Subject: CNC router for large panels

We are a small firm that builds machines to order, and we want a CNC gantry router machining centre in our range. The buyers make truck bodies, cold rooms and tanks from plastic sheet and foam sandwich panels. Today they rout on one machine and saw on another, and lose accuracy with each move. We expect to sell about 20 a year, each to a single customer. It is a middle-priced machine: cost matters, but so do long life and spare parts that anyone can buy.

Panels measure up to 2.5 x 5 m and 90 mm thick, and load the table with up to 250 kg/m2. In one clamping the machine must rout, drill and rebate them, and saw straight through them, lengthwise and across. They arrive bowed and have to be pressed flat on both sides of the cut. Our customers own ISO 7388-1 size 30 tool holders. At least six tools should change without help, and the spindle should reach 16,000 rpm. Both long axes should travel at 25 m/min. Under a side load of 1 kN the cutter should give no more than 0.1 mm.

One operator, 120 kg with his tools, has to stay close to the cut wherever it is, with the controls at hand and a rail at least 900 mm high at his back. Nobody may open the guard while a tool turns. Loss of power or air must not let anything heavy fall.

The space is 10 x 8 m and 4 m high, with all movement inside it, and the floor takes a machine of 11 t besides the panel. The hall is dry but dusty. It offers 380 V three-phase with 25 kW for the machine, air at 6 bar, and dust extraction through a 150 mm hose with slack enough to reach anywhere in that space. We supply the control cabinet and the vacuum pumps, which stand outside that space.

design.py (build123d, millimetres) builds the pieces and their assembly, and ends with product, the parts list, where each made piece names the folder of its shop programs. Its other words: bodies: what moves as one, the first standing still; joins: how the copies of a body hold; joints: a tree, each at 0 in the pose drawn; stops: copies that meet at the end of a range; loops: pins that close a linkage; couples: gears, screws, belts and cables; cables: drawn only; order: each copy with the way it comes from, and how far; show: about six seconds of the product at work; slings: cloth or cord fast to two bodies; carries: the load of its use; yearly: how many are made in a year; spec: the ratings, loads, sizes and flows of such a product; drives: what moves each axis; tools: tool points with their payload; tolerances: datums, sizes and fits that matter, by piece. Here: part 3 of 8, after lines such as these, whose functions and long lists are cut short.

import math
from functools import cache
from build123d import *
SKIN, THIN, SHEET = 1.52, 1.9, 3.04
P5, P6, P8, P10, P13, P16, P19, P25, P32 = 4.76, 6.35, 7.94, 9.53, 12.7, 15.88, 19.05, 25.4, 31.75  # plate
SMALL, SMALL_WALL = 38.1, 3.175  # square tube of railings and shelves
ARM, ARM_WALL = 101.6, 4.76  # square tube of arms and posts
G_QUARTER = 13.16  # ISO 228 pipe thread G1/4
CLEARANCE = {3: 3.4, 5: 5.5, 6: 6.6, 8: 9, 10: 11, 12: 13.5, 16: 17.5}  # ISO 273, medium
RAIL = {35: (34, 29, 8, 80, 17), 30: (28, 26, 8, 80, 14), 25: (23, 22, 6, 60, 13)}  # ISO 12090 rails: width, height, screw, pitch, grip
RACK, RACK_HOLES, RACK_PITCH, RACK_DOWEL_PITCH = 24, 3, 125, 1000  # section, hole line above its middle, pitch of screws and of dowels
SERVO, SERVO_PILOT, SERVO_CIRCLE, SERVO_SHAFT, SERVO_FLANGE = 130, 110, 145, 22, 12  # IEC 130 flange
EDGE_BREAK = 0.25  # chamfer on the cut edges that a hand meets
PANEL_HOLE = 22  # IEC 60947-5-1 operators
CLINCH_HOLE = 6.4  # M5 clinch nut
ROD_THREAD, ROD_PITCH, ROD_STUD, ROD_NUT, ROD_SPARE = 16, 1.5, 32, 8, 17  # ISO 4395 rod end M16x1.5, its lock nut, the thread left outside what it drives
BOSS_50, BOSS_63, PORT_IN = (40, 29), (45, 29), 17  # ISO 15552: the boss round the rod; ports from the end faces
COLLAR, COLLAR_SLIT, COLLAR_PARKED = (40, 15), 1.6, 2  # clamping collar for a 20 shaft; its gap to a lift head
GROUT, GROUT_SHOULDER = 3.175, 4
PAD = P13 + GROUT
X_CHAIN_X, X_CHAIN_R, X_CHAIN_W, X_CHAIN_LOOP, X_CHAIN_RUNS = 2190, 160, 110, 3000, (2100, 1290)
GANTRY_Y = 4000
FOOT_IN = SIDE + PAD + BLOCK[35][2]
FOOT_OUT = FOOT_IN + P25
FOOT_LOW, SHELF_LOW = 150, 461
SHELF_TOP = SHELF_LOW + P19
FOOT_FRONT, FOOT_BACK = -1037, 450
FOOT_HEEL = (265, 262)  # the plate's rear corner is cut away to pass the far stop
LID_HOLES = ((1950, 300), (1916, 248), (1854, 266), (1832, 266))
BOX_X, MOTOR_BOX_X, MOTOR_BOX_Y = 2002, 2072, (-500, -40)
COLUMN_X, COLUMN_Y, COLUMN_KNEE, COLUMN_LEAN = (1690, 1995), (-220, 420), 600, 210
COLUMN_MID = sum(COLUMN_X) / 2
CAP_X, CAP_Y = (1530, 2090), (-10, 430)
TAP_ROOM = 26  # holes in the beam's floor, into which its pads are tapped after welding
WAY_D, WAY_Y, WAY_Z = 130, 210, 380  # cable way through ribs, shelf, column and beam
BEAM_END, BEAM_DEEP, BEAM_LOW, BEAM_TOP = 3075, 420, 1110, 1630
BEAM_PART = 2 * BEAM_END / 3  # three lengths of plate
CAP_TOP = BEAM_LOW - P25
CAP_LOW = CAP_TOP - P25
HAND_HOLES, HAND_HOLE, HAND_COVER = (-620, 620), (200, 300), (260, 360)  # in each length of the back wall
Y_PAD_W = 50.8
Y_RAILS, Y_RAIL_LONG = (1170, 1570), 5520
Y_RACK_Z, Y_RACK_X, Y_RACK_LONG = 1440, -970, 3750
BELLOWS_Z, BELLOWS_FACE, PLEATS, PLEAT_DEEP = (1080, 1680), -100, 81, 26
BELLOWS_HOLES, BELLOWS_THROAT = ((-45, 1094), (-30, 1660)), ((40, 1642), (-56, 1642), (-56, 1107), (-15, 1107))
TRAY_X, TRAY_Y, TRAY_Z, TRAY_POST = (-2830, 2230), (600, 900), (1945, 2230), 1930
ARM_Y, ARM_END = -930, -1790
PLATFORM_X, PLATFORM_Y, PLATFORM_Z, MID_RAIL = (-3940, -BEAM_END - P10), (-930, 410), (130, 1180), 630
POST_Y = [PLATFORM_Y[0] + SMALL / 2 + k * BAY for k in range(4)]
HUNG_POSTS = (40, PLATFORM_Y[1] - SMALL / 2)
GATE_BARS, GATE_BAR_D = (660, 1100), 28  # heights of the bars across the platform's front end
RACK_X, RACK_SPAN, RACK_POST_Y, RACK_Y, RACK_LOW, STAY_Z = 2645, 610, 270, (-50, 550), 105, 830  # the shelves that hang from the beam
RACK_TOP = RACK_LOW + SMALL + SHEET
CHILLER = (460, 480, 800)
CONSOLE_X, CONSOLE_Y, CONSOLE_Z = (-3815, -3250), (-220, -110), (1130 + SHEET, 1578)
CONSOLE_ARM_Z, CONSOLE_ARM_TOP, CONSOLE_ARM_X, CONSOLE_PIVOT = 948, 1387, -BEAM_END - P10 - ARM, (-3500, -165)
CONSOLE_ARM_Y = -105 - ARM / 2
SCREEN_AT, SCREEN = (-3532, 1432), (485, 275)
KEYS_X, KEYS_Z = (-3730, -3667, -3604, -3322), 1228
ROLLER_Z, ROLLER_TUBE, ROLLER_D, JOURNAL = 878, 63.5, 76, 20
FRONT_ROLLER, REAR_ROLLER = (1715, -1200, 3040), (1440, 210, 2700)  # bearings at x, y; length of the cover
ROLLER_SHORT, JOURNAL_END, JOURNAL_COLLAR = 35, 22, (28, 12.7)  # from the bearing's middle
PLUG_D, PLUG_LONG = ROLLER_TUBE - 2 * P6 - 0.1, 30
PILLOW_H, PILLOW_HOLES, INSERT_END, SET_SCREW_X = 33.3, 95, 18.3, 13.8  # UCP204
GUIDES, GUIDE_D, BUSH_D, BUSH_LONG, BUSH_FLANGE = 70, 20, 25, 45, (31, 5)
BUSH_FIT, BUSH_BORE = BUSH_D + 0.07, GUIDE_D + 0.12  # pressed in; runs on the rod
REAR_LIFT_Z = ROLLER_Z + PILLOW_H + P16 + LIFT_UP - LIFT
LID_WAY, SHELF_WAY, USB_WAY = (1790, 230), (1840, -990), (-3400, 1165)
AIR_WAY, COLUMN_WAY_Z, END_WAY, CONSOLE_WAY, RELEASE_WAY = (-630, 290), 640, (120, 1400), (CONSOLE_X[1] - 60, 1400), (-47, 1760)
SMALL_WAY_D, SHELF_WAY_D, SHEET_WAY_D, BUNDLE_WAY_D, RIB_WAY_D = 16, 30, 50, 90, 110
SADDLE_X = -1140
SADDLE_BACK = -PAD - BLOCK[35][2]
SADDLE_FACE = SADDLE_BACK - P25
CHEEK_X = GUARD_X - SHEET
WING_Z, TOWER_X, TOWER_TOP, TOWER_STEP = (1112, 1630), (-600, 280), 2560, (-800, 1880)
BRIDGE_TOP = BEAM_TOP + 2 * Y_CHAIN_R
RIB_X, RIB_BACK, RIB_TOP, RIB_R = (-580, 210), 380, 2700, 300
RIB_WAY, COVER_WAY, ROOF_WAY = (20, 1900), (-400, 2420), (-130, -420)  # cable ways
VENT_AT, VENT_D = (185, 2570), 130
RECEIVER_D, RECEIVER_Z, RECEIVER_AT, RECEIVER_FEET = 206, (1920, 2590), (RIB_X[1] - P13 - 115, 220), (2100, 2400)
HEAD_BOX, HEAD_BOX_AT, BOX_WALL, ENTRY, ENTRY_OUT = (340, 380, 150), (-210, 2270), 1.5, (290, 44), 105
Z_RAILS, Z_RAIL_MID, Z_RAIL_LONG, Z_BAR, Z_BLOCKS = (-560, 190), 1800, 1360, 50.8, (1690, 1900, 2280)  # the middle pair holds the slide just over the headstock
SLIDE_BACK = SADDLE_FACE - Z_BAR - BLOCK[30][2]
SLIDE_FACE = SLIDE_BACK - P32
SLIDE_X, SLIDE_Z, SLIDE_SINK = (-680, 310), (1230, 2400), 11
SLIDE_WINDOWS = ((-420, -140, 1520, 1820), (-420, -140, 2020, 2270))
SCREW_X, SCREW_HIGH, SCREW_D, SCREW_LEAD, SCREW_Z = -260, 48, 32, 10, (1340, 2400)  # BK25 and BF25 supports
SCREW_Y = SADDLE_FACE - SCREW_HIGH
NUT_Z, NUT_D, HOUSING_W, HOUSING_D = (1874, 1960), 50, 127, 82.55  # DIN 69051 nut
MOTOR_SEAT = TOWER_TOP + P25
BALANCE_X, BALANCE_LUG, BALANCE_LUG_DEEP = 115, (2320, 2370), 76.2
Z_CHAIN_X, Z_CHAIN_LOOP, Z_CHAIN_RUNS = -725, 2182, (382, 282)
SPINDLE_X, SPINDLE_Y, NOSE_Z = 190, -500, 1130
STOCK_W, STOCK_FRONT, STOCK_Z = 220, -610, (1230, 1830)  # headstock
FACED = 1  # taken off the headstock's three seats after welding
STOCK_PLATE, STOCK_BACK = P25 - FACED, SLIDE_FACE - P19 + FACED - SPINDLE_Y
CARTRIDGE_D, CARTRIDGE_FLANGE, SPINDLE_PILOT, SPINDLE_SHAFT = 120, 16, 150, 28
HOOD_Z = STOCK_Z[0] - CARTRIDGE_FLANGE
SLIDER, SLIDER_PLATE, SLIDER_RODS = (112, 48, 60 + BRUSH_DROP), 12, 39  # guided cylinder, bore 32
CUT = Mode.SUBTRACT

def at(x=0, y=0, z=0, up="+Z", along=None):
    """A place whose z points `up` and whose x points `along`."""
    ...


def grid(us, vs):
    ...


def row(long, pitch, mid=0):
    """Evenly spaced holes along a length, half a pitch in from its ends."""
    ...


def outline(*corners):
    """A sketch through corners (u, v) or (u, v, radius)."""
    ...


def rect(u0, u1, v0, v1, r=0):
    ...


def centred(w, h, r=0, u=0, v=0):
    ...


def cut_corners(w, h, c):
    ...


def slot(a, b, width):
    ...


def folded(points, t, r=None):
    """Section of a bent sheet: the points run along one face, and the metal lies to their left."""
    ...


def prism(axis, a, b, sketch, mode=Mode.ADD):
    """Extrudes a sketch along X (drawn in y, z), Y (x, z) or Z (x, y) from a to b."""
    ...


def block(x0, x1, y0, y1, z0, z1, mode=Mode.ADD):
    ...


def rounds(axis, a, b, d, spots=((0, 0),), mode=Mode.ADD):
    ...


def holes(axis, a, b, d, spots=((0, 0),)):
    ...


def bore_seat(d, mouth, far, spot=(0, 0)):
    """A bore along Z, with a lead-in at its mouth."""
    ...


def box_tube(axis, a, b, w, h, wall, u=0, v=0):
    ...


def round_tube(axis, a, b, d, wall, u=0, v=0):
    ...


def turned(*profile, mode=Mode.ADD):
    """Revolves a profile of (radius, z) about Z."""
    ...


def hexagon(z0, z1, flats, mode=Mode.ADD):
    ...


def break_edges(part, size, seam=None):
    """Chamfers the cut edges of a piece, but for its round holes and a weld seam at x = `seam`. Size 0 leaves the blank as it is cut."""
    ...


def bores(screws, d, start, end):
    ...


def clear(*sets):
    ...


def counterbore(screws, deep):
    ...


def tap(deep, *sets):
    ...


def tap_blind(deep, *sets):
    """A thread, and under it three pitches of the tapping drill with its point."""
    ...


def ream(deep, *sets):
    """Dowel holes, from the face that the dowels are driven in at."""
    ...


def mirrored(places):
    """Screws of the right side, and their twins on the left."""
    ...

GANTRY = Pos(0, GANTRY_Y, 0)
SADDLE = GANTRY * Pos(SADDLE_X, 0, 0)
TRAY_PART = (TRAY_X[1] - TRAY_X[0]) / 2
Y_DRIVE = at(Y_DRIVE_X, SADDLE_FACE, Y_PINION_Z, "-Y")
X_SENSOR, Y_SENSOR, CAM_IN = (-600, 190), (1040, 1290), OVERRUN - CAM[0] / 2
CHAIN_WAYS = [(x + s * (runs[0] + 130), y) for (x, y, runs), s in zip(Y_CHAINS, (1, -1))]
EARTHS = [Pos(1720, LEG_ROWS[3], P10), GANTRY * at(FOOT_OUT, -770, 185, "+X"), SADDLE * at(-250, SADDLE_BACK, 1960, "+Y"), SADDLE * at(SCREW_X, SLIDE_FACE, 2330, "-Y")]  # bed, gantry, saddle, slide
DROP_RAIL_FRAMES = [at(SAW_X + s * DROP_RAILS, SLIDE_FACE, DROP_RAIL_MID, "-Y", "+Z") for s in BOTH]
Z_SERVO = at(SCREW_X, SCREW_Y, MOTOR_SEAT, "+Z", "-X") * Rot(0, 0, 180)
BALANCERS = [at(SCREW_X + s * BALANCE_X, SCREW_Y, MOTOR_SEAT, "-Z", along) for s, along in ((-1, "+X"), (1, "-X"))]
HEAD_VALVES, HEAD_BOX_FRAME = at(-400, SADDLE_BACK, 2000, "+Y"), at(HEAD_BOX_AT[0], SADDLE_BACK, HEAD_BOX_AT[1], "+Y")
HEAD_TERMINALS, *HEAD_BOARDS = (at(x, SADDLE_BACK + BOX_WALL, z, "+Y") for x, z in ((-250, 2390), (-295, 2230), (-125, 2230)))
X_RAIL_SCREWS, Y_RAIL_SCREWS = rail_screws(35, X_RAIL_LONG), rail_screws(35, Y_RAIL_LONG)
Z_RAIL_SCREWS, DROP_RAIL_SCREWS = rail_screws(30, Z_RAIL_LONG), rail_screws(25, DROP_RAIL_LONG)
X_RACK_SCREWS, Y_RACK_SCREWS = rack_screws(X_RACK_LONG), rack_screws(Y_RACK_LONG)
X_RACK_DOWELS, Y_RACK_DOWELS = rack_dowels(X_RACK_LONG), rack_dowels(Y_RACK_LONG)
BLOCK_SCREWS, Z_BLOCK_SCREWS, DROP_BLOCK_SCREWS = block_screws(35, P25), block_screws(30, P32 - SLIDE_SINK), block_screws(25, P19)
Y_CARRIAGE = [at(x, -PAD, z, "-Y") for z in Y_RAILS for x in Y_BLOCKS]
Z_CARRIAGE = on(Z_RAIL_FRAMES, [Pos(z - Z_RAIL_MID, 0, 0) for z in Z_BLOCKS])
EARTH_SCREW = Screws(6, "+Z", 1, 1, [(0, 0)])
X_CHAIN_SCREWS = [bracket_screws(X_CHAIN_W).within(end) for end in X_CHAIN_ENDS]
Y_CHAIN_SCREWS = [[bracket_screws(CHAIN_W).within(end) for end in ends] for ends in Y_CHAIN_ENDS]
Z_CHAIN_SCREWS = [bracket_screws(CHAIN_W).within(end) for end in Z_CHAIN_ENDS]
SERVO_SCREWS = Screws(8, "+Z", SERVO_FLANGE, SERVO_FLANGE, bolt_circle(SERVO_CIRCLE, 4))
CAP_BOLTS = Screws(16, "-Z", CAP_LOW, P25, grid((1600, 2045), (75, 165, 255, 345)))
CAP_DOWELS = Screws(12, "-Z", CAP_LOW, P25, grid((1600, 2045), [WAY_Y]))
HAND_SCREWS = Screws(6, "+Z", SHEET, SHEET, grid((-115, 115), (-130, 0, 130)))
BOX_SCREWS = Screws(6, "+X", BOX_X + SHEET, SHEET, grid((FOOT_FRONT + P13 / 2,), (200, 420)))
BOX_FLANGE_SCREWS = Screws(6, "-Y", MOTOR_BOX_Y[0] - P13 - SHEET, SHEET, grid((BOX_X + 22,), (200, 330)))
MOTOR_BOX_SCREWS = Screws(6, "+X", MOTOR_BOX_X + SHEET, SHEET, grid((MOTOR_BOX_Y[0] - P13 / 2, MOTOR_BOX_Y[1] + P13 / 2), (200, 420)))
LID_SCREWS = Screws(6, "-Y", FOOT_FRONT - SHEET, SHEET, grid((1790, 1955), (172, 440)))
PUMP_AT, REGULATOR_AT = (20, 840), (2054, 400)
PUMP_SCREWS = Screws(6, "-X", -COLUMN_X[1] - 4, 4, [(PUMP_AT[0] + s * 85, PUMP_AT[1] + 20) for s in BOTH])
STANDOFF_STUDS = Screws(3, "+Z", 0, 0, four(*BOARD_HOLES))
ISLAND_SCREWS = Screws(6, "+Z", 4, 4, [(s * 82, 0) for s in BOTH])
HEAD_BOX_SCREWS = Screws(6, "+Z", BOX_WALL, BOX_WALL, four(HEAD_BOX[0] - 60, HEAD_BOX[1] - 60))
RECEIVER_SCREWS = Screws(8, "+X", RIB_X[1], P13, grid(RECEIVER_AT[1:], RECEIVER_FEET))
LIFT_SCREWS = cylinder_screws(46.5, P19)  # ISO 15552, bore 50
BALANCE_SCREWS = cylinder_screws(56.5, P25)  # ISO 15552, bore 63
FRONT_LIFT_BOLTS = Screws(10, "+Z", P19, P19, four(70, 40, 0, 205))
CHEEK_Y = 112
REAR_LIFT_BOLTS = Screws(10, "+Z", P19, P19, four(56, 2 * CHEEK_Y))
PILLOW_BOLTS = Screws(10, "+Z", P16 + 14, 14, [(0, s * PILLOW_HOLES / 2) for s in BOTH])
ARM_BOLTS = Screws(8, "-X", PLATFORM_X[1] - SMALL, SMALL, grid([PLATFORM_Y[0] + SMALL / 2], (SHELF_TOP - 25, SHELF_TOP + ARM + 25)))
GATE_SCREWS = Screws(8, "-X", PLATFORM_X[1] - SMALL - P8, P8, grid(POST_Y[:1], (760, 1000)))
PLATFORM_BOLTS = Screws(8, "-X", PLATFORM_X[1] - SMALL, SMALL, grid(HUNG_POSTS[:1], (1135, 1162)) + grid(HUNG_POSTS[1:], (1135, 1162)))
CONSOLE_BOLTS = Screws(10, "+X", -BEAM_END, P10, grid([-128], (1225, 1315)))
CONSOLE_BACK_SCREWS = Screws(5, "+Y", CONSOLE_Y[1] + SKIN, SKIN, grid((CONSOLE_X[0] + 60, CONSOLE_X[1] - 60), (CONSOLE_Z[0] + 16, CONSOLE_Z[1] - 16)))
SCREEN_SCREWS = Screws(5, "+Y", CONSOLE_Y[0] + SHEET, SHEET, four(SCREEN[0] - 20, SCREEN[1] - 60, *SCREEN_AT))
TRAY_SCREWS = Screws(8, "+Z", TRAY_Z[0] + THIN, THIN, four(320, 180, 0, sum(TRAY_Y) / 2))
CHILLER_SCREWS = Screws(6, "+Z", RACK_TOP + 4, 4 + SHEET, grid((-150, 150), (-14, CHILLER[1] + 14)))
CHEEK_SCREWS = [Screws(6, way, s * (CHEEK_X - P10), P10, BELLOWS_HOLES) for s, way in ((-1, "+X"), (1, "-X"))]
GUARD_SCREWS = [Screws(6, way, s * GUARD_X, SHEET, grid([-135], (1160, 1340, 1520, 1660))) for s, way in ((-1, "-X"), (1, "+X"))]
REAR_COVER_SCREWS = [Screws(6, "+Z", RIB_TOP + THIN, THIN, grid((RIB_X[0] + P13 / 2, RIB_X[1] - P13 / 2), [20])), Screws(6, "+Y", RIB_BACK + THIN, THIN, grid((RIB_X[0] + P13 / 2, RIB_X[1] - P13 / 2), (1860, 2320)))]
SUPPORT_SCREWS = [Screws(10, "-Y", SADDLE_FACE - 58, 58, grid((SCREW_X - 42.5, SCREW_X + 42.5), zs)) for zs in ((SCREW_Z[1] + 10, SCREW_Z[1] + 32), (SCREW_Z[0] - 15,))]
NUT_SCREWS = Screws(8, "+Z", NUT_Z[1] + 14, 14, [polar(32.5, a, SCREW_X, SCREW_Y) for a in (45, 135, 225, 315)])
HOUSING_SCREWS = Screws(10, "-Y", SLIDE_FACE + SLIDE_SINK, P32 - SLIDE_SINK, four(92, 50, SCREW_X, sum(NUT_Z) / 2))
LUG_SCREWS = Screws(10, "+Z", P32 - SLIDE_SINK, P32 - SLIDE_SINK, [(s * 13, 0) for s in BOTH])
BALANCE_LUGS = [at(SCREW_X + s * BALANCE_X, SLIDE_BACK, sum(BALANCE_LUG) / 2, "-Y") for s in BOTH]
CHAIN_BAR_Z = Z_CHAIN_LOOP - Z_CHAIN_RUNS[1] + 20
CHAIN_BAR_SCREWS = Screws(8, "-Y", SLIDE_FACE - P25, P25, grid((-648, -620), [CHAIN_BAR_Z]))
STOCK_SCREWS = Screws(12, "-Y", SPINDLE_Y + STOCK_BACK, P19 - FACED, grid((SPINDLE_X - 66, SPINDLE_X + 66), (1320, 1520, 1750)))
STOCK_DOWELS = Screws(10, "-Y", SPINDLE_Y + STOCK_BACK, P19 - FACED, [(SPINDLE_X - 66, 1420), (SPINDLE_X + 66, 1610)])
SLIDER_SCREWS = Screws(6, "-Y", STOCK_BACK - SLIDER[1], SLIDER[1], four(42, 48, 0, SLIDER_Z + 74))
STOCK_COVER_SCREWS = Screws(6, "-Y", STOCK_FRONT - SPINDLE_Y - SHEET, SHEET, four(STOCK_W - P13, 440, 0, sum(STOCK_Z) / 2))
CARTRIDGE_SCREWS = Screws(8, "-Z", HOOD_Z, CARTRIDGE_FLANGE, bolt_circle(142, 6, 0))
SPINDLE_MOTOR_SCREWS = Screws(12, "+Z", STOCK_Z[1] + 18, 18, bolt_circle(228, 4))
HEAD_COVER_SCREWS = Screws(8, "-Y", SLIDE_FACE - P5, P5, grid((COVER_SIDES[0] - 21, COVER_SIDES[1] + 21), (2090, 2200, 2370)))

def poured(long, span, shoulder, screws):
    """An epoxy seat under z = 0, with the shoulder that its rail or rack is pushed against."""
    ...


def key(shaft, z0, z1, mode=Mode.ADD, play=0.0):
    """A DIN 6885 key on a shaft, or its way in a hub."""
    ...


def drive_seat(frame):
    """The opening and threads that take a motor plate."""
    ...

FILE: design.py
@cache
def make_foot_shelf(edge=EDGE_BREAK):
    step, out = MOTOR_BOX_Y[0] - P13, MOTOR_BOX_X + SHEET
    with BuildPart() as part:
        prism("Z", SHELF_LOW, SHELF_TOP, outline((FOOT_IN, FOOT_FRONT), (BOX_X + SHEET, FOOT_FRONT), (BOX_X + SHEET, step), (out, step), (out, FOOT_BACK, 20), (FOOT_IN, FOOT_BACK)))
        holes("Z", SHELF_LOW, SHELF_TOP, WAY_D, [(COLUMN_MID, WAY_Y)])
        holes("Z", SHELF_LOW, SHELF_TOP, SHELF_WAY_D, [SHELF_WAY])  # air to the roller cylinder
        tap(P19, FRONT_LIFT_BOLTS.within(Pos(*FRONT_ROLLER[:2], SHELF_TOP)))
        break_edges(part, edge)
    return part.part


@cache
def make_front_rib(edge=EDGE_BREAK):
    with BuildPart() as part:
        block(FOOT_OUT, BOX_X, FOOT_FRONT, FOOT_FRONT + P13, FOOT_LOW, SHELF_LOW)
        prism("Y", FOOT_FRONT, FOOT_FRONT + P13, rect(FOOT_OUT + 40, BOX_X - 45, FOOT_LOW + 45, SHELF_LOW - 45, 20), CUT)
        tap(P13, LID_SCREWS)
        tap_blind(12, BOX_SCREWS)
        break_edges(part, edge)
    return part.part


@cache
def make_motor_rib(edge=EDGE_BREAK):
    y = MOTOR_BOX_Y[0] - P13
    with BuildPart() as part:
        block(FOOT_OUT, MOTOR_BOX_X, y, y + P13, FOOT_LOW, SHELF_LOW)
        holes("Y", y, y + P13, WAY_D, [(COLUMN_MID, WAY_Z)])
        holes("Y", y, y + P13, G_QUARTER, [REGULATOR_AT])
        tap(P13, BOX_FLANGE_SCREWS)
        tap_blind(12, MOTOR_BOX_SCREWS)
        break_edges(part, edge)
    return part.part


@cache
def make_foot_gusset(edge=EDGE_BREAK):
    with BuildPart() as part:
        prism("Y", FOOT_BACK - P13, FOOT_BACK, outline((FOOT_OUT, FOOT_HEEL[1]), (FOOT_OUT + 50, FOOT_HEEL[1]), (COLUMN_X[1], SHELF_LOW - 50), (COLUMN_X[1], SHELF_LOW), (FOOT_OUT, SHELF_LOW)))
        break_edges(part, edge)
    return part.part


def column_front():
    return [(COLUMN_Y[0] + COLUMN_LEAN, CAP_LOW), (COLUMN_Y[0], COLUMN_KNEE), (COLUMN_Y[0], SHELF_TOP)]


@cache
def make_column_side(pump, edge=EDGE_BREAK):
    top, knee, low = column_front()
    with BuildPart() as part:
        prism("X", 0, P13, outline(top, (*knee, 2.5 * P10), low, (COLUMN_Y[1], SHELF_TOP), (COLUMN_Y[1], CAP_LOW)))
        if pump:
            tap(P13, PUMP_SCREWS.within(Pos(COLUMN_X[1], 0, 0)))
        break_edges(part, edge)
    return part.part


@cache
def make_column_front():
    with BuildPart() as part:
        top, knee, low = column_front()
        short = Vector(top) + (Vector(knee) - Vector(top)).normalized() * 0.01
        prism("X", COLUMN_X[0] + P13, COLUMN_X[1] - P13, folded([(short.X, short.Y), knee, low], P10, 1.5 * P10))
    return part.part


@cache
def make_column_back():
    with BuildPart() as part:
        block(COLUMN_X[0] + P13, COLUMN_X[1] - P13, COLUMN_Y[1] - P10, COLUMN_Y[1], SHELF_TOP, CAP_LOW)
        holes("Y", COLUMN_Y[1] - P10, COLUMN_Y[1], BUNDLE_WAY_D, [(COLUMN_MID, COLUMN_WAY_Z)])  # coolant and oil lines
    return part.part


@cache
def make_cap_gusset(out, down):
    with BuildPart() as part:
        prism("Y", -P13 / 2, P13 / 2, outline((0, 0), (0, -down), (12, -down), (out, -12), (out, 0)))
    return part.part


@cache
def make_column_cap(tapped, edge=EDGE_BREAK):
    """The column's top plate, or the tapped pad under the beam."""
    low = CAP_TOP if tapped else CAP_LOW
    with BuildPart() as part:
        prism("Z", low, low + P25, rect(*CAP_X, *CAP_Y, 8))
        holes("Z", low, low + P25, WAY_D, [(COLUMN_MID, WAY_Y)])
        tap(P25, CAP_BOLTS) if tapped else clear(CAP_BOLTS)
        ream(2 * P25, CAP_DOWELS)
        break_edges(part, edge)
    return part.part


@cache
def make_box_cover(side, edge=EDGE_BREAK):
    front, back = FOOT_FRONT, MOTOR_BOX_Y[0] - P13
    x = side * (BOX_X + SHEET)
    with BuildPart() as part:
        prism("Z", FOOT_LOW + 8, SHELF_LOW - 1, folded([(x, front), (x, back - SHEET), (side * (BOX_X + 40), back - SHEET)][::side], SHEET))
        prism("Y", front, back - 12, folded([(side * (FOOT_OUT + 2), FOOT_LOW - 2 * SHEET), (x, FOOT_LOW - 2 * SHEET), (x, FOOT_LOW + 40)][::side], SHEET))
        for screws in (BOX_SCREWS, BOX_FLANGE_SCREWS):
            bores(screws if side > 0 else [GANTRY.inverse() * p for p in mirrored(screws)[: len(screws)]], CLEARANCE[6], 0, SHEET)
        if side < 0:
            holes("X", x, x + SHEET, SMALL_WAY_D, [AIR_WAY])
        break_edges(part, edge)
    return part.part


@cache
def make_motor_cover(edge=EDGE_BREAK):
    x = MOTOR_BOX_X + SHEET
    with BuildPart() as part:
        prism("Y", MOTOR_BOX_Y[0] - P13, MOTOR_BOX_Y[1] + P13, folded([(FOOT_OUT + 30, FOOT_LOW - 2 * SHEET), (x, FOOT_LOW - 2 * SHEET), (x, SHELF_LOW - 1)], SHEET))
        clear(MOTOR_BOX_SCREWS)
        break_edges(part, edge)
    return part.part


@cache
def make_box_lid(edge=EDGE_BREAK):
    with BuildPart() as part:
        prism("Y", FOOT_FRONT - SHEET, FOOT_FRONT, rect(FOOT_OUT + 6, BOX_X - 6, FOOT_LOW + 4, SHELF_LOW - 4, 4))
        holes("Y", FOOT_FRONT - SHEET, FOOT_FRONT, SMALL_WAY_D, [LID_WAY])
        holes("Y", FOOT_FRONT - SHEET, FOOT_FRONT, 7, LID_HOLES)
        clear(LID_SCREWS)
        break_edges(part, edge)
    return part.part


@cache
def make_regulator():
    with BuildPart() as part:
        rounds("Z", -12, 20, G_QUARTER)
        block(-20, 20, -18, 18, 20, 60)
        rounds("Y", -60, 50, 28, [(0, 40)])
        rounds("Z", 60, 76, 34)
    return part.part


@cache
def make_oil_pump():
    y, z = PUMP_AT
    with BuildPart() as part:
        block(-COLUMN_X[1] - 4, -COLUMN_X[1], y - 96, y + 96, z, z + 40)
        prism("Z", z - 30, z + 55, rect(-COLUMN_X[1] - 105, -COLUMN_X[1] - 2, y - 72, y + 72, 6))
        rounds("Y", y - 84, y - 72, 32, [(-COLUMN_X[1] - 35, z - 5)])
        clear(PUMP_SCREWS)
    return part.part


@cache
def make_oil_tank():
    y, z = PUMP_AT
    with BuildPart() as part:
        prism("Z", z - 135, z - 30, rect(-COLUMN_X[1] - 105, -COLUMN_X[1] - 5, y - 70, y + 70, 12))
        prism("Z", z - 132, z - 30, rect(-COLUMN_X[1] - 102, -COLUMN_X[1] - 8, y - 67, y + 67, 9), CUT)
    return part.part


@cache
def make_chain_arm(edge=EDGE_BREAK):
    top, y = P6 + 2 * X_CHAIN_R, X_CHAIN_LOOP + X_CHAIN_RUNS[1] - GANTRY_Y
    with BuildPart() as part:
        block(FOOT_OUT, X_CHAIN_X + 95, y - 80, y, top - P13, top)
        tap(P13, X_CHAIN_SCREWS[1].within(GANTRY.inverse()))
        break_edges(part, edge)
    return part.part


# ================================================================ beam; under the bellows
@cache
def make_beam_wall(back, edge=EDGE_BREAK):
    with BuildPart() as part:
        block(-BEAM_PART / 2, BEAM_PART / 2, 0, P10, BEAM_LOW, BEAM_TOP)
        for x in HAND_HOLES * back:
            prism("Y", 0, P10, centred(*HAND_HOLE, 50, x, (BEAM_LOW + BEAM_TOP) / 2), CUT)
            tap(P10, HAND_SCREWS.within(at(x, P10, (BEAM_LOW + BEAM_TOP) / 2, "+Y")))
        break_edges(part, edge)
    return part.part


@cache
def make_hand_cover(edge=EDGE_BREAK):
    with BuildPart() as part:
        prism("Z", 0, SHEET, centred(*HAND_COVER, 20))
        clear(HAND_SCREWS)
        break_edges(part, edge)
    return part.part


@cache
def make_beam_plate(use):
    """Top and bottom plates: "plain", "chains" in the middle of the top, "column" at the ends of the bottom."""
    with BuildPart() as part:
        block(-BEAM_PART / 2, BEAM_PART / 2, P10, BEAM_DEEP - P10, -P10, 0)
        if use == "chains":
            tap(P10, *[screws.within(Pos(0, 0, -BEAM_TOP)) for screws in Y_CHAIN_SCREWS[0]])
            holes("Z", -P10, 0, BUNDLE_WAY_D, CHAIN_WAYS)
        if use == "column":
            holes("Z", -P10, 0, WAY_D, [(COLUMN_MID - BEAM_PART, WAY_Y)])
            holes("Z", -P10, 0, TAP_ROOM, [(bolt.position.X - BEAM_PART, bolt.position.Y) for bolt in CAP_BOLTS])
            prism("Z", -P10, 0, centred(100, 2 * GUIDES + COLLAR[0] + 6, 12, REAR_ROLLER[0] - BEAM_PART, REAR_ROLLER[1]), CUT)
    return part.part


@cache
def make_diaphragm():
    with BuildPart() as part:
        prism("X", -P10 / 2, P10 / 2, cut_corners(BEAM_DEEP - 2 * P10, BEAM_TOP - BEAM_LOW - 2 * P10, 20))
        prism("X", -P10 / 2, P10 / 2, slot((0, -60), (0, 60), 220), CUT)
    return part.part

@cache
def make_beam_end(left, edge=EDGE_BREAK):
    low, high = BELLOWS_Z
    front = [(BELLOWS_FACE - 2, high, 4), (BELLOWS_FACE - 2, 1350), (-150, 1350, 8), (-150, 1190, 8), (BELLOWS_FACE - 2, 1190), (BELLOWS_FACE - 2, low, 4)] if left else [(BELLOWS_FACE - 2, high, 4), (BELLOWS_FACE - 2, low, 4)]
    with BuildPart() as part:
        prism("X", 0, P10, outline(*front, (BEAM_DEEP + 16, low, 4), (BEAM_DEEP + 16, BEAM_TOP - 2, 4), (60, BEAM_TOP - 2), (45, high, 4)))
        break_edges(part, edge)
        holes("X", 0, P10, CLEARANCE[6], BELLOWS_HOLES)
        if left:
            shift = Pos(BEAM_END + P10, 0, 0)
            tap(P10, PLATFORM_BOLTS.within(shift))
            clear(CONSOLE_BOLTS.within(shift))
            holes("X", 0, P10, SHEET_WAY_D, [END_WAY])  # console cable
    return part.part


@cache
def make_y_pad(rack):
    long, w = (Y_RACK_LONG, SMALL) if rack else (Y_RAIL_LONG, Y_PAD_W)
    with BuildPart() as part:
        block(-long / 2, long / 2, -w / 2, w / 2, -PAD, -GROUT)
        tap(PAD, Y_RACK_SCREWS if rack else Y_RAIL_SCREWS)
        if rack:
            ream(RACK + PAD, Y_RACK_DOWELS)
    return part.part


@cache
def make_y_rail_seat():
    with BuildPart() as part:
        poured(Y_RAIL_LONG, (-Y_PAD_W / 2, Y_PAD_W / 2), (-Y_PAD_W / 2, -RAIL[35][0] / 2), Y_RAIL_SCREWS)
    return part.part


@cache
def make_y_rack_seat():
    with BuildPart() as part:
        poured(Y_RACK_LONG, (-SMALL / 2, SMALL / 2), (RACK / 2, SMALL / 2), Y_RACK_SCREWS)
        ream(RACK + GROUT, Y_RACK_DOWELS)
    return part.part


def bellows_section(inset, wall):
    """Front, top and bottom of a fold, in y and z."""
    front, low, high = BELLOWS_FACE + inset, BELLOWS_Z[0] + inset * 0.8, BELLOWS_Z[1] - inset * 0.8
    return [(-15, low), (front, low), (front, high), (40, high), (40, high - wall), (front + wall, high - wall), (front + wall, low + wall), (-15, low + wall)]


@cache
def make_bellows(long):
    folds, hem = 2 * PLEATS, 2
    xs = [hem + (long - 2 * hem) * k / folds for k in range(folds + 1)]
    sections = [Wire.make_polygon([(x, y, z) for y, z in bellows_section(PLEAT_DEEP * (k % 2), 2.5)]) for k, x in enumerate(xs)]
    with BuildPart() as part:
        add(Solid.make_loft(sections, ruled=True))
        for x in (0, long - hem):
            prism("X", x, x + hem, outline(*bellows_section(0, 0)[:4], *BELLOWS_THROAT))
    return part.part


@cache
def make_bellows_frame():
    with BuildPart() as part:
        prism("X", 0, P8, outline(*bellows_section(0, 0)[:4], *BELLOWS_THROAT))
        holes("X", 0, P8, 6, BELLOWS_HOLES)
    return part.part


@cache
def make_square_tube(axis, long, side=SMALL, wall=SMALL_WALL, edge=0):
    with BuildPart() as part:
        box_tube(axis, 0, long, side, side, wall)
        break_edges(part, edge)
    return part.part


@cache
def make_pipe(long, d, wall):
    with BuildPart() as part:
        round_tube("Z", 0, long, d, wall)
    return part.part


@cache
def make_tray_seat(edge=EDGE_BREAK):
    with BuildPart() as part:
        prism("Z", TRAY_Z[0] - P10, TRAY_Z[0], centred(400, 260, 8, 0, sum(TRAY_Y) / 2))
        tap(P10, TRAY_SCREWS)
        break_edges(part, edge)
    return part.part


@cache
def make_tray_floor(side, edge=EDGE_BREAK):
    with BuildPart() as part:
        block(*sorted((sum(TRAY_X) / 2, TRAY_X[side > 0])), TRAY_Y[0] + THIN, TRAY_Y[1] - THIN, TRAY_Z[0], TRAY_Z[0] + THIN)
        clear(TRAY_SCREWS.within(Pos(side * TRAY_POST, 0, 0)))
        break_edges(part, edge)
    return part.part


@cache
def make_tray_side(edge=EDGE_BREAK):  # welded to the floor, as the brake can't close so deep a channel
    front, (low, high) = (TRAY_Y[0] - TRAY_Y[1]) / 2, TRAY_Z
    with BuildPart() as part:
        prism("X", -TRAY_PART / 2, TRAY_PART / 2, folded([(front - 25, high - THIN), (front, high - THIN), (front, low)], THIN))
        break_edges(part, edge)
    return part.part


# ================================================================ platform, shelves and console
@cache
def make_arm_flange():
    with BuildPart() as part:
        prism("X", PLATFORM_X[1], PLATFORM_X[1] + P10, rect(ARM_Y - 8, ARM_Y + ARM + 8, SHELF_TOP - 45, SHELF_TOP + ARM + 45, 5))
        tap(P10, ARM_BOLTS)
    return part.part


@cache
def make_tall_post(front, edge=EDGE_BREAK):  # solid bar
    y = PLATFORM_Y[0] + SMALL / 2 if front else HUNG_POSTS[0]
    with BuildPart() as part:
        prism("Z", PLATFORM_Z[0] + SMALL, PLATFORM_Z[1], centred(SMALL, SMALL))
        clear((ARM_BOLTS if front else PLATFORM_BOLTS).within(Pos(SMALL / 2 - PLATFORM_X[1], -y, 0)))
        if front:
            tap_blind(16, GATE_SCREWS.within(Pos(SMALL / 2 - PLATFORM_X[1], -y, 0)))
        break_edges(part, edge)
    return part.part


@cache
def make_platform_floor(edge=EDGE_BREAK):
    with BuildPart() as part:
        block(PLATFORM_X[0] + SMALL + 1, PLATFORM_X[1] - SMALL - 1, PLATFORM_Y[0] + 8, PLATFORM_Y[1] - 8, PLATFORM_Z[0] + SMALL, PLATFORM_Z[0] + SMALL + SHEET)
        break_edges(part, edge)
    return part.part


@cache
def make_platform_screen(edge=EDGE_BREAK):
    with BuildPart() as part:
        block(PLATFORM_X[0] - SKIN, PLATFORM_X[0], PLATFORM_Y[0] + 15, PLATFORM_Y[1] - 15, PLATFORM_Z[0] + 15, PLATFORM_Z[1] - 15)
        break_edges(part, edge)
    return part.part


@cache
def make_platform_gate():
    """Its two bars lift together and fall shut by their weight; drawn shut."""
    x, y, end, (low, high) = PLATFORM_X[1] - SMALL, POST_Y[0], PLATFORM_X[0] + SMALL, GATE_BARS
    with BuildPart() as part:
        block(x - P8, x, y - SMALL / 2, y + SMALL / 2, low - 30, high + 30)
        for z in GATE_BARS:
            block(x - 50, x - P8, y - 17, y + 17, z - 20, z + 20)  # hinge
        rounds("X", end + 8, x - 45, GATE_BAR_D, grid([y], GATE_BARS))
        block(end + 60, end + 72, y - 5, y + 5, low, high)  # link
        clear(GATE_SCREWS)
    return part.part


@cache
def make_bar_catch():  # the upper bar drops into it
    with BuildPart() as part:
        box_tube("X", 0, 32, SMALL, SMALL, SMALL_WALL)
        block(0, 32, -SMALL, SMALL, 0, SMALL, CUT)
    return part.part


@cache
def make_shelf_plate(edge=EDGE_BREAK):
    with BuildPart() as part:
        prism("Z", RACK_TOP - SHEET, RACK_TOP, rect(SMALL / 2 + 1 - RACK_SPAN / 2, RACK_SPAN / 2 - SMALL / 2 - 1, RACK_Y[0] + 12, RACK_Y[1] - 12, 4))
        clear(CHILLER_SCREWS)
        break_edges(part, edge)
    return part.part


@cache
def make_tube_cap():
    with BuildPart() as part:
        prism("Y", -3, 0, centred(SMALL, SMALL, 2 * SMALL_WALL))
        prism("Y", 0, 14, centred(SMALL - 2 * SMALL_WALL, SMALL - 2 * SMALL_WALL, SMALL_WALL))
    return part.part


@cache
def make_chiller():
    w, deep, high = CHILLER
    with BuildPart() as part:
        prism("Z", RACK_TOP, RACK_TOP + high, rect(-w / 2, w / 2, 0, deep, 10))
        block(-190, 190, -26, deep + 26, RACK_TOP, RACK_TOP + 4)
        prism("Z", RACK_TOP + high - 22, RACK_TOP + high - 20, rect(-w / 2, w / 2, 0, deep) - rect(2 - w / 2, w / 2 - 2, 2, deep - 2), CUT)
        with Locations(at(-12, 0, 605, "-Y")), GridLocations(33, 14, 7, 21):
            Box(25, 9, 24, mode=CUT)
        rounds("Y", -22, 0, 26, [(172, 885), (172, 835), (-192, 485)])  # flow, return, cable gland
        block(105, 160, -5, 0, 795, 865)
        clear(CHILLER_SCREWS)
    return part.part


@cache
def make_console_lug():
    with BuildPart() as part:
        block(CONSOLE_ARM_X + ARM / 2, -BEAM_END - P10, -147, -147 + SMALL, 1200, 1340)
        tap_blind(24, CONSOLE_BOLTS)
    return part.part


@cache
def make_console_knuckle():
    x, y = CONSOLE_PIVOT
    with BuildPart() as part:
        box_tube("Y", y - 62, CONSOLE_ARM_Y + ARM / 2, ARM, ARM, ARM_WALL, x, CONSOLE_ARM_Z + ARM / 2)
        holes("Z", CONSOLE_ARM_Z, CONSOLE_ARM_Z + ARM, CLEARANCE[16], [CONSOLE_PIVOT])
    return part.part


@cache
def make_knuckle_end():
    with BuildPart() as part:
        prism("Z", 0, SHEET, centred(ARM, ARM, 2 * ARM_WALL))
        prism("Z", 0, SHEET, centred(24, 76) + centred(88, 12, 2, 0, -38) + centred(88, 12, 2, 0, 38), CUT)
    return part.part


@cache
def make_console_post():
    with BuildPart() as part:
        round_tube("Z", 0, CONSOLE_Z[0] - SHEET - CONSOLE_ARM_Z - ARM, ROLLER_TUBE, (ROLLER_TUBE - CLEARANCE[16]) / 2)
    return part.part


@cache
def make_console_plate():  # spreads the pivot bolt's load
    with BuildPart() as part:
        low = CONSOLE_Z[0] + SHEET
        prism("Z", low, low + P10, centred(300, 90, 5, *CONSOLE_PIVOT))
        holes("Z", low, low + P10, CLEARANCE[16], [CONSOLE_PIVOT])
    return part.part


@cache
def make_keyboard_tray(edge=EDGE_BREAK):
    top = CONSOLE_Z[0]
    with BuildPart() as part:
        prism("X", *CONSOLE_X, folded([(-400, top + 22), (-400, top - SHEET), (CONSOLE_Y[1], top - SHEET)], SHEET))
        holes("Z", top - SHEET, top, CLEARANCE[16], [CONSOLE_PIVOT])
        break_edges(part, edge)
    return part.part


@cache
def make_console_shell(edge=EDGE_BREAK):
    (front, back), (low, high) = CONSOLE_Y, CONSOLE_Z
    with BuildPart() as part:
        prism("X", CONSOLE_X[0] + SHEET, CONSOLE_X[1] - SHEET, folded([(back, high - 26), (back, high), (front, high), (front, low), (back, low), (back, low + 26)], SHEET))
        prism("Y", front, front + SHEET, centred(SCREEN[0] - 40, SCREEN[1] - 30, 3, *SCREEN_AT), CUT)
        holes("Y", front, front + SHEET, PANEL_HOLE + 0.4, grid(KEYS_X, [KEYS_Z]))
        holes("Y", front, front + SHEET, SMALL_WAY_D, [USB_WAY])
        holes("Z", low, low + SHEET, CLEARANCE[16], [CONSOLE_PIVOT])
        clear(SCREEN_SCREWS)
        bores(CONSOLE_BACK_SCREWS, CLINCH_HOLE, SKIN, SKIN + SHEET)
        break_edges(part, edge)
    return part.part


@cache
def make_console_side(edge=EDGE_BREAK):
    with BuildPart() as part:
        prism("X", 0, SHEET, rect(*CONSOLE_Y, *CONSOLE_Z, 2 * SHEET))
        break_edges(part, edge)
    return part.part


@cache
def make_console_back(edge=EDGE_BREAK):
    with BuildPart() as part:
        prism("Y", CONSOLE_Y[1], CONSOLE_Y[1] + SKIN, rect(CONSOLE_X[0] + 2, CONSOLE_X[1] - 2, CONSOLE_Z[0] + 6, CONSOLE_Z[1] - 6, 3))
        holes("Y", CONSOLE_Y[1], CONSOLE_Y[1] + SKIN, SHEET_WAY_D, [CONSOLE_WAY])
        clear(CONSOLE_BACK_SCREWS)
        break_edges(part, edge)
    return part.part


@cache
def make_computer():
    front = CONSOLE_Y[0]
    with BuildPart() as part:
        prism("Y", front - 10, front, centred(*SCREEN, 5, *SCREEN_AT))
        prism("Y", front, front + 60, centred(SCREEN[0] - 44, SCREEN[1] - 34, 3, *SCREEN_AT))
        prism("Y", front - 10, front - 7, centred(SCREEN[0] - 36, SCREEN[1] - 36, 0, *SCREEN_AT), CUT)
        tap(7, SCREEN_SCREWS)
    return part.part


@cache
def make_screen():
    with BuildPart() as part:
        prism("Y", CONSOLE_Y[0] - 9, CONSOLE_Y[0] - 7, centred(SCREEN[0] - 39, SCREEN[1] - 39, 0, *SCREEN_AT))
    return part.part


@cache
def make_keyboard():
    with BuildPart() as part:
        prism("Z", 0, 24, centred(440, 135, 6))
        with Locations((0, 0, 27)), GridLocations(21, 22, 20, 5):
            Box(17, 18, 6)
    return part.part


@cache
def make_mouse():
    with BuildPart() as part:
        prism("Z", 0, 40, centred(64, 112, 28))
        fillet(part.faces().sort_by(Axis.Z)[-1].edges(), 22)
    return part.part


# ================================================================ hold-down rollers
def lift_seat():
    holes("Z", 0, P19, BOSS_50[0] + 1)
    holes("Z", 0, P19, BUSH_D, grid([0], (-GUIDES, GUIDES)))
    clear(LIFT_SCREWS)


@cache
def make_lift_plate(front, edge=EDGE_BREAK):
    with BuildPart() as part:
        prism("Z", 0, P19, rect(-55, 55, -GUIDES - 32, 245, 20) if front else centred(96, 2 * CHEEK_Y + 40, 8))
        lift_seat()
        clear(FRONT_LIFT_BOLTS if front else REAR_LIFT_BOLTS)
        break_edges(part, edge)
    return part.part


@cache
def make_lift_cheek():
    with BuildPart() as part:
        block(-45, 45, CHEEK_Y - P25 / 2, CHEEK_Y + P25 / 2, REAR_LIFT_Z - BEAM_LOW, 0)
        tap_blind(20, REAR_LIFT_BOLTS)
    return part.part


@cache
def make_guide_bush():
    r, bore, low, (flange, top) = BUSH_FIT / 2, BUSH_BORE / 2, -BUSH_LONG, BUSH_FLANGE
    with BuildPart() as part:
        turned((bore, low), (r - 0.5, low), (r, low + 0.5), (r, 0), (flange / 2, 0), (flange / 2, top), (bore, top))
    return part.part


@cache
def make_lift_head():
    with BuildPart() as part:
        prism("Z", 0, P16, centred(52, 2 * GUIDES + 40, 10))
        holes("Z", 0, P16, ROD_THREAD)
        holes("Z", 0, P16, 12, grid([0], (-GUIDES, GUIDES)))
        tap(P16, PILLOW_BOLTS)
    return part.part


@cache
def make_pillow_block():
    with BuildPart() as part:
        prism("Z", P16, P16 + 14, centred(38, 127, 8))
        rounds("X", -10.5, 10.5, 2 * PILLOW_H - 2, [(0, P16 + PILLOW_H)])
        holes("X", -19, 19, 33.1, [(0, P16 + PILLOW_H)])
        holes("X", -7.05, 7.05, 42.1, [(0, P16 + PILLOW_H)])
        clear(PILLOW_BOLTS)
    return part.part


@cache
def make_bearing_insert():
    with BuildPart() as part:
        rounds("X", -JOURNAL_COLLAR[1], INSERT_END, 33)
        rounds("X", -7, 7, 42)
        holes("X", -JOURNAL_COLLAR[1], INSERT_END, JOURNAL + 0.02)
        holes("Z", 0, JOURNAL, 6, [(SET_SCREW_X, 0)])
    return part.part


@cache
def make_set_screw():  # ISO 4026
    with BuildPart() as part:
        turned((0, -6), (2.4, -6), (3, -5.4), (3, 0), (0, 0))
        hexagon(-2.3, 0, 3, mode=CUT)
    return part.part


@cache
def make_grommet(hole, bore, plate):
    with BuildPart() as part:
        turned((bore / 2, -plate), (hole / 2, -plate), (hole / 2, 0), (hole / 2 + 4, 0), (hole / 2 + 2, 2), (bore / 2, 2))
    return part.part


@cache
def make_journal():
    """z = 0 at the bearing's middle; the plug lies in the roller's tube."""
    plug, low, r, (collar, shoulder) = PLUG_D / 2, -ROLLER_SHORT - PLUG_LONG, JOURNAL / 2, JOURNAL_COLLAR
    with BuildPart() as part:
        turned((0, low), (plug - 1, low), (plug, low + 1), (plug, -ROLLER_SHORT), (collar / 2, -ROLLER_SHORT), (collar / 2, -shoulder), (r, -shoulder), (r, JOURNAL_END - 1), (r - 1, JOURNAL_END), (0, JOURNAL_END))
    return part.part


@cache
def make_roller_tube(long, d, wall, edge=0):
    with BuildPart() as part:
        round_tube("X", -long / 2, long / 2, d, wall)
        if edge:
            chamfer(part.edges().filter_by(GeomType.CIRCLE), edge)
    return part.part


# ================================================================ saddle and Z axis; under guard and covers
@cache
def make_saddle(edge=EDGE_BREAK):
    x, (low, high), (left, right) = CHEEK_X - P10, WING_Z, TOWER_X
    windows = ((-470, -160, 1190, 1290), (-120, 110, 1260, 1500), (330, 690, 1190, 1550), (-20, 120, 1700, 2440), (-770, -640, 1190, 1550), (-770, -680, 1655, 1790), (-490, -400, 2130, 2440))
    with BuildPart() as part:
        prism("Y", SADDLE_FACE, SADDLE_BACK, outline((-x, low), (x, low), (x, high), (right + 150, high), (right, high + 150), (right, TOWER_TOP), (left, TOWER_TOP), (left, TOWER_STEP[1]), TOWER_STEP, (TOWER_STEP[0], high), (-x, high)))
        for window in windows:
            prism("Y", SADDLE_FACE, SADDLE_BACK, rect(*window, 30), CUT)
        clear(*[BLOCK_SCREWS.within(frame) for frame in Y_CARRIAGE])
        drive_seat(Y_DRIVE)
        tap(P25, *SUPPORT_SCREWS, Z_CHAIN_SCREWS[0], ISLAND_SCREWS.within(HEAD_VALVES), HEAD_BOX_SCREWS.within(HEAD_BOX_FRAME), EARTH_SCREW.within(SADDLE.inverse() * EARTHS[2]))
        tap(P25 + BOX_WALL, ISLAND_SCREWS.within(HEAD_TERMINALS), *[STANDOFF_STUDS.within(board) for board in HEAD_BOARDS])
        holes("Y", SADDLE_FACE, SADDLE_BACK, 12, [Y_SENSOR])
        break_edges(part, edge)
    return part.part


@cache
def make_saddle_cheek():
    with BuildPart() as part:
        prism("X", 0, P10, outline((-160, BELLOWS_Z[0], 6), (-15, BELLOWS_Z[0]), *BELLOWS_THROAT[::-1], (40, BELLOWS_Z[1], 6), (-160, BELLOWS_Z[1], 6)))
        shift = Pos(P10 - CHEEK_X, 0, 0)
        clear(CHEEK_SCREWS[1].within(shift))
        tap(P10, GUARD_SCREWS[1].within(shift))
    return part.part


@cache
def make_z_bar():
    with BuildPart() as part:
        block(-Z_RAIL_LONG / 2, Z_RAIL_LONG / 2, -SMALL / 2, SMALL / 2, -Z_BAR, -GROUT)
        tap_blind(19, Z_RAIL_SCREWS)
    return part.part


@cache
def make_z_rail_seat():
    with BuildPart() as part:
        poured(Z_RAIL_LONG, (-SMALL / 2, SMALL / 2), (RAIL[30][0] / 2, SMALL / 2), Z_RAIL_SCREWS)
    return part.part


@cache
def make_motor_seat(edge=EDGE_BREAK):
    with BuildPart() as part:
        prism("Z", TOWER_TOP, MOTOR_SEAT, outline((RIB_X[0] + P13, -30), (RIB_X[0] + P13, SADDLE_FACE - 20), (SCREW_X - 180, -208, 10), (SCREW_X + 180, -208, 10), (RIB_X[1] - P13, SADDLE_FACE - 20), (RIB_X[1] - P13, -30)))
        bore_seat(SERVO_PILOT, MOTOR_SEAT, TOWER_TOP, (SCREW_X, SCREW_Y))
        tap(P25, SERVO_SCREWS.within(Z_SERVO))
        for frame in BALANCERS:
            clear(BALANCE_SCREWS.within(frame))
            bores([frame], BOSS_63[0] + 1, -P25, 0)
        break_edges(part, edge)
    return part.part


@cache
def make_saddle_rib(edge=EDGE_BREAK):
    with BuildPart() as part:
        prism("X", 0, P13, outline((SADDLE_BACK, BRIDGE_TOP), (RIB_BACK, BRIDGE_TOP), (RIB_BACK, RIB_TOP, RIB_R), (SADDLE_BACK, RIB_TOP)))
        holes("X", 0, P13, RIB_WAY_D, [RIB_WAY])
        prism("X", 0, P13, rect(105, 335, BRIDGE_TOP - 20, BRIDGE_TOP + 55, 10), CUT)
        for up in row(VENT_D, 26):
            half = math.sqrt(VENT_D**2 / 4 - up**2) - 7
            prism("X", 0, P13, slot((VENT_AT[0] - half, VENT_AT[1] + up), (VENT_AT[0] + half, VENT_AT[1] + up), 13), CUT)
        clear(RECEIVER_SCREWS.within(Pos(P13 - RIB_X[1], 0, 0)))
        tap_blind(12, *[screws.within(Pos(-RIB_X[0], 0, 0)) for screws in REAR_COVER_SCREWS])
        break_edges(part, edge)
    return part.part


@cache
def make_receiver():  # the balancers breathe into it
    r, (low, high), rib = RECEIVER_D / 2, RECEIVER_Z, RIB_X[1] - P13 - RECEIVER_AT[0]
    with BuildPart() as part:
        turned((0, low), (r, low, 60), (r, high, 60), (0, high))
        for z in RECEIVER_FEET:
            block(r - 10, rib, -20, 20, z - 20, z + 20)
        turned((0, low + 2.5), (r - 2.5, low + 2.5, 57.5), (r - 2.5, high - 2.5, 57.5), (0, high - 2.5), mode=CUT)
        prism("Z", high, high + 36, centred(60, 30, 4))  # non-return, relief and bleed valves
        tap(11.5, RECEIVER_SCREWS.within(Pos(-RECEIVER_AT[0], -RECEIVER_AT[1], 0)))
    return part.part


@cache
def make_chain_bridge(edge=EDGE_BREAK):
    with BuildPart() as part:
        prism("Z", BRIDGE_TOP - P6, BRIDGE_TOP, rect(RIB_X[0] - 85, RIB_X[1] + 85, SADDLE_BACK, RIB_BACK))
        tap(P6, *[screws.within(Pos(-SADDLE_X, 0, 0)) for screws in Y_CHAIN_SCREWS[1]])
        break_edges(part, edge)
    return part.part


@cache
def make_rear_cover(edge=EDGE_BREAK):
    with BuildPart() as part:
        prism("X", *RIB_X, folded([(RIB_BACK + THIN, BRIDGE_TOP), (RIB_BACK + THIN, RIB_TOP + THIN, RIB_R), (-25, RIB_TOP + THIN)], THIN))
        holes("Z", RIB_TOP, RIB_TOP + THIN, SHEET_WAY_D, [(SCREW_X, 30)])
        clear(*REAR_COVER_SCREWS)
        break_edges(part, edge)
    return part.part


@cache
def make_ball_screw():
    low, high = SCREW_Z
    with BuildPart() as part:
        turned((0, low - 26), (12.5, low - 26), (12.5, low + 0.5), (SCREW_D / 2, low + 0.5), (SCREW_D / 2, high), (12.5, high), (12.5, high + 64), (10, high + 64), (10, high + 110), (0, high + 110))
        key(20, high + 80, high + 108)
    return part.part


@cache
def make_ball_nut():
    with BuildPart() as part:
        rounds("Z", NUT_Z[1], NUT_Z[1] + 14, 80)
        block(-31, 31, -40, 40, NUT_Z[1], NUT_Z[1] + 14, Mode.INTERSECT)
        rounds("Z", *NUT_Z, NUT_D - 0.04)
        holes("Z", NUT_Z[0], NUT_Z[1] + 14, SCREW_D + 0.08)
        clear(NUT_SCREWS.within(Pos(-SCREW_X, -SCREW_Y, 0)))
    return part.part


@cache
def make_nut_housing():
    shift = Pos(-SCREW_X, -SCREW_Y, 0)
    with BuildPart() as part:
        block(-HOUSING_W / 2, HOUSING_W / 2, SLIDE_BACK - SCREW_Y, SLIDE_BACK - SCREW_Y + HOUSING_D, *NUT_Z)
        bore_seat(NUT_D, *NUT_Z[::-1])
        tap_blind(18, NUT_SCREWS.within(shift), HOUSING_SCREWS.within(shift))
    return part.part


@cache
def make_support(fixed):
    low, high = (SCREW_Z[1], SCREW_Z[1] + 42) if fixed else (SCREW_Z[0] - 30, SCREW_Z[0])
    with BuildPart() as part:
        block(SCREW_X - 53, SCREW_X + 53, SADDLE_FACE - 70, SADDLE_FACE, low, high)
        block(SCREW_X - 32, SCREW_X + 32, SADDLE_FACE - 80, SADDLE_FACE, low, high)
        holes("Z", low, high, 25.04, [(SCREW_X, SCREW_Y)])
        counterbore(SUPPORT_SCREWS[not fixed], 12)
    return part.part


@cache
def make_coupling(d, long, lower, upper):
    with BuildPart() as part:
        turned((lower / 2, 0), (d / 2, 0), (d / 2, 0.35 * long), (d / 2 - 4, 0.35 * long), (d / 2 - 4, 0.65 * long), (d / 2, 0.65 * long), (d / 2, long), (upper / 2, long), (upper / 2, long / 2), (lower / 2 - 0.5, long / 2), (lower / 2, long / 2 - 0.5))
        key(lower, 0, long / 2, CUT)
        key(upper, long / 2, long, CUT)
    return part.part


@cache
def make_balance_lug():
    with BuildPart() as part:
        block(-Z_BAR / 2, Z_BAR / 2, -25, 25, -BALANCE_LUG_DEEP, 0)
        tap_blind(18, LUG_SCREWS)
        holes("Y", -25, 25, ROD_THREAD, [(0, SLIDE_BACK - SCREW_Y)])
    return part.part


@cache
def make_z_plate():
    with BuildPart() as part:
        prism("Y", SLIDE_FACE, SLIDE_BACK, rect(*SLIDE_X, *SLIDE_Z, 15))
        for window in SLIDE_WINDOWS:
            prism("Y", SLIDE_FACE, SLIDE_BACK, rect(*window, 30), CUT)
        for screws in (HOUSING_SCREWS, *[Z_BLOCK_SCREWS.within(frame) for frame in Z_CARRIAGE], *[LUG_SCREWS.within(frame) for frame in BALANCE_LUGS]):
            counterbore(screws, SLIDE_SINK)
        tap(P32, EARTH_SCREW.within(SADDLE.inverse() * EARTHS[3]), STOCK_SCREWS, HEAD_COVER_SCREWS, CHAIN_BAR_SCREWS, *[DROP_RAIL_SCREWS.within(frame) for frame in DROP_RAIL_FRAMES])
        ream(P19 + P32, STOCK_DOWELS)
    return part.part


@cache
def make_chain_bar():
    with BuildPart() as part:
        block(Z_CHAIN_X - 65, -605, SLIDE_FACE - P25, SLIDE_FACE, CHAIN_BAR_Z - SMALL / 2, CHAIN_BAR_Z + SMALL / 2)
        clear(CHAIN_BAR_SCREWS)
        tap(P25, Z_CHAIN_SCREWS[1])
    return part.part


# ================================================================ spindle: x and y from its axis
@cache
def make_stock_back(allowance=0):
    shift = Pos(-SPINDLE_X, -SPINDLE_Y, 0)
    with BuildPart() as part:
        block(-STOCK_W / 2, STOCK_W / 2, STOCK_BACK, STOCK_BACK + P19 - FACED + allowance, STOCK_Z[0] + 2, STOCK_Z[1] - 2)
        bores(STOCK_SCREWS.within(shift), CLEARANCE[STOCK_SCREWS.d], 0, P19)
        ream(P19, STOCK_DOWELS.within(shift))
        tap(P19, SLIDER_SCREWS)
    return part.part


@cache
def make_stock_side():
    with BuildPart() as part:
        block(-STOCK_W / 2, P13 - STOCK_W / 2, STOCK_FRONT - SPINDLE_Y, STOCK_BACK, STOCK_Z[0] + STOCK_PLATE, STOCK_Z[1] - STOCK_PLATE)
        tap_blind(12, STOCK_COVER_SCREWS)
    return part.part

@cache
def make_stock_plate(top, allowance=0, edge=EDGE_BREAK):
    """Its bore and outer face are cut after welding, in line with the other plate's."""
    face, inner = (STOCK_Z[1] + allowance, STOCK_Z[1] - STOCK_PLATE) if top else (STOCK_Z[0] - allowance, STOCK_Z[0] + STOCK_PLATE)
    screws = SPINDLE_MOTOR_SCREWS if top else CARTRIDGE_SCREWS
    with BuildPart() as part:
        block(-STOCK_W / 2, STOCK_W / 2, STOCK_FRONT - SPINDLE_Y, STOCK_BACK, face, inner)
        bore_seat(SPINDLE_PILOT if top else CARTRIDGE_D, face, inner)
        if top:
            holes("Z", face, inner, 60, [(0, 190)])
        else:
            prism("Z", face, inner, centred(SLIDER[0] + 4, 2 * SLIDER[1] + 4, 2, 0, STOCK_BACK), CUT)
        bores(screws, screws.d, screws.grip - allowance, screws.grip + P25)
        break_edges(part, edge)
    return part.part


@cache
def make_stock_cover():
    y = STOCK_FRONT - SPINDLE_Y
    with BuildPart() as part:
        prism("Y", y - SHEET, y, rect(-STOCK_W / 2, STOCK_W / 2, STOCK_Z[0] + 4, STOCK_Z[1] - 4, 4))
        clear(STOCK_COVER_SCREWS)
        holes("Y", y - SHEET, y, SMALL_WAY_D, [RELEASE_WAY])
    return part.part


@cache
def make_cartridge():
    r, seat = CARTRIDGE_D / 2 - 0.02, STOCK_Z[0]
    with BuildPart() as part:
        turned((30.05, NOSE_Z + 4), (46, NOSE_Z + 4), (50, NOSE_Z + 8), (50, HOOD_Z), (84, HOOD_Z), (84, seat), (r, seat), (r, seat + 40), (r - 1, seat + 41), (r - 1, 1680), (14.05, 1680), (14.05, 1660), (34.05, 1660), (34.05, 1180), (30.05, 1180))
        clear(CARTRIDGE_SCREWS)
    return part.part
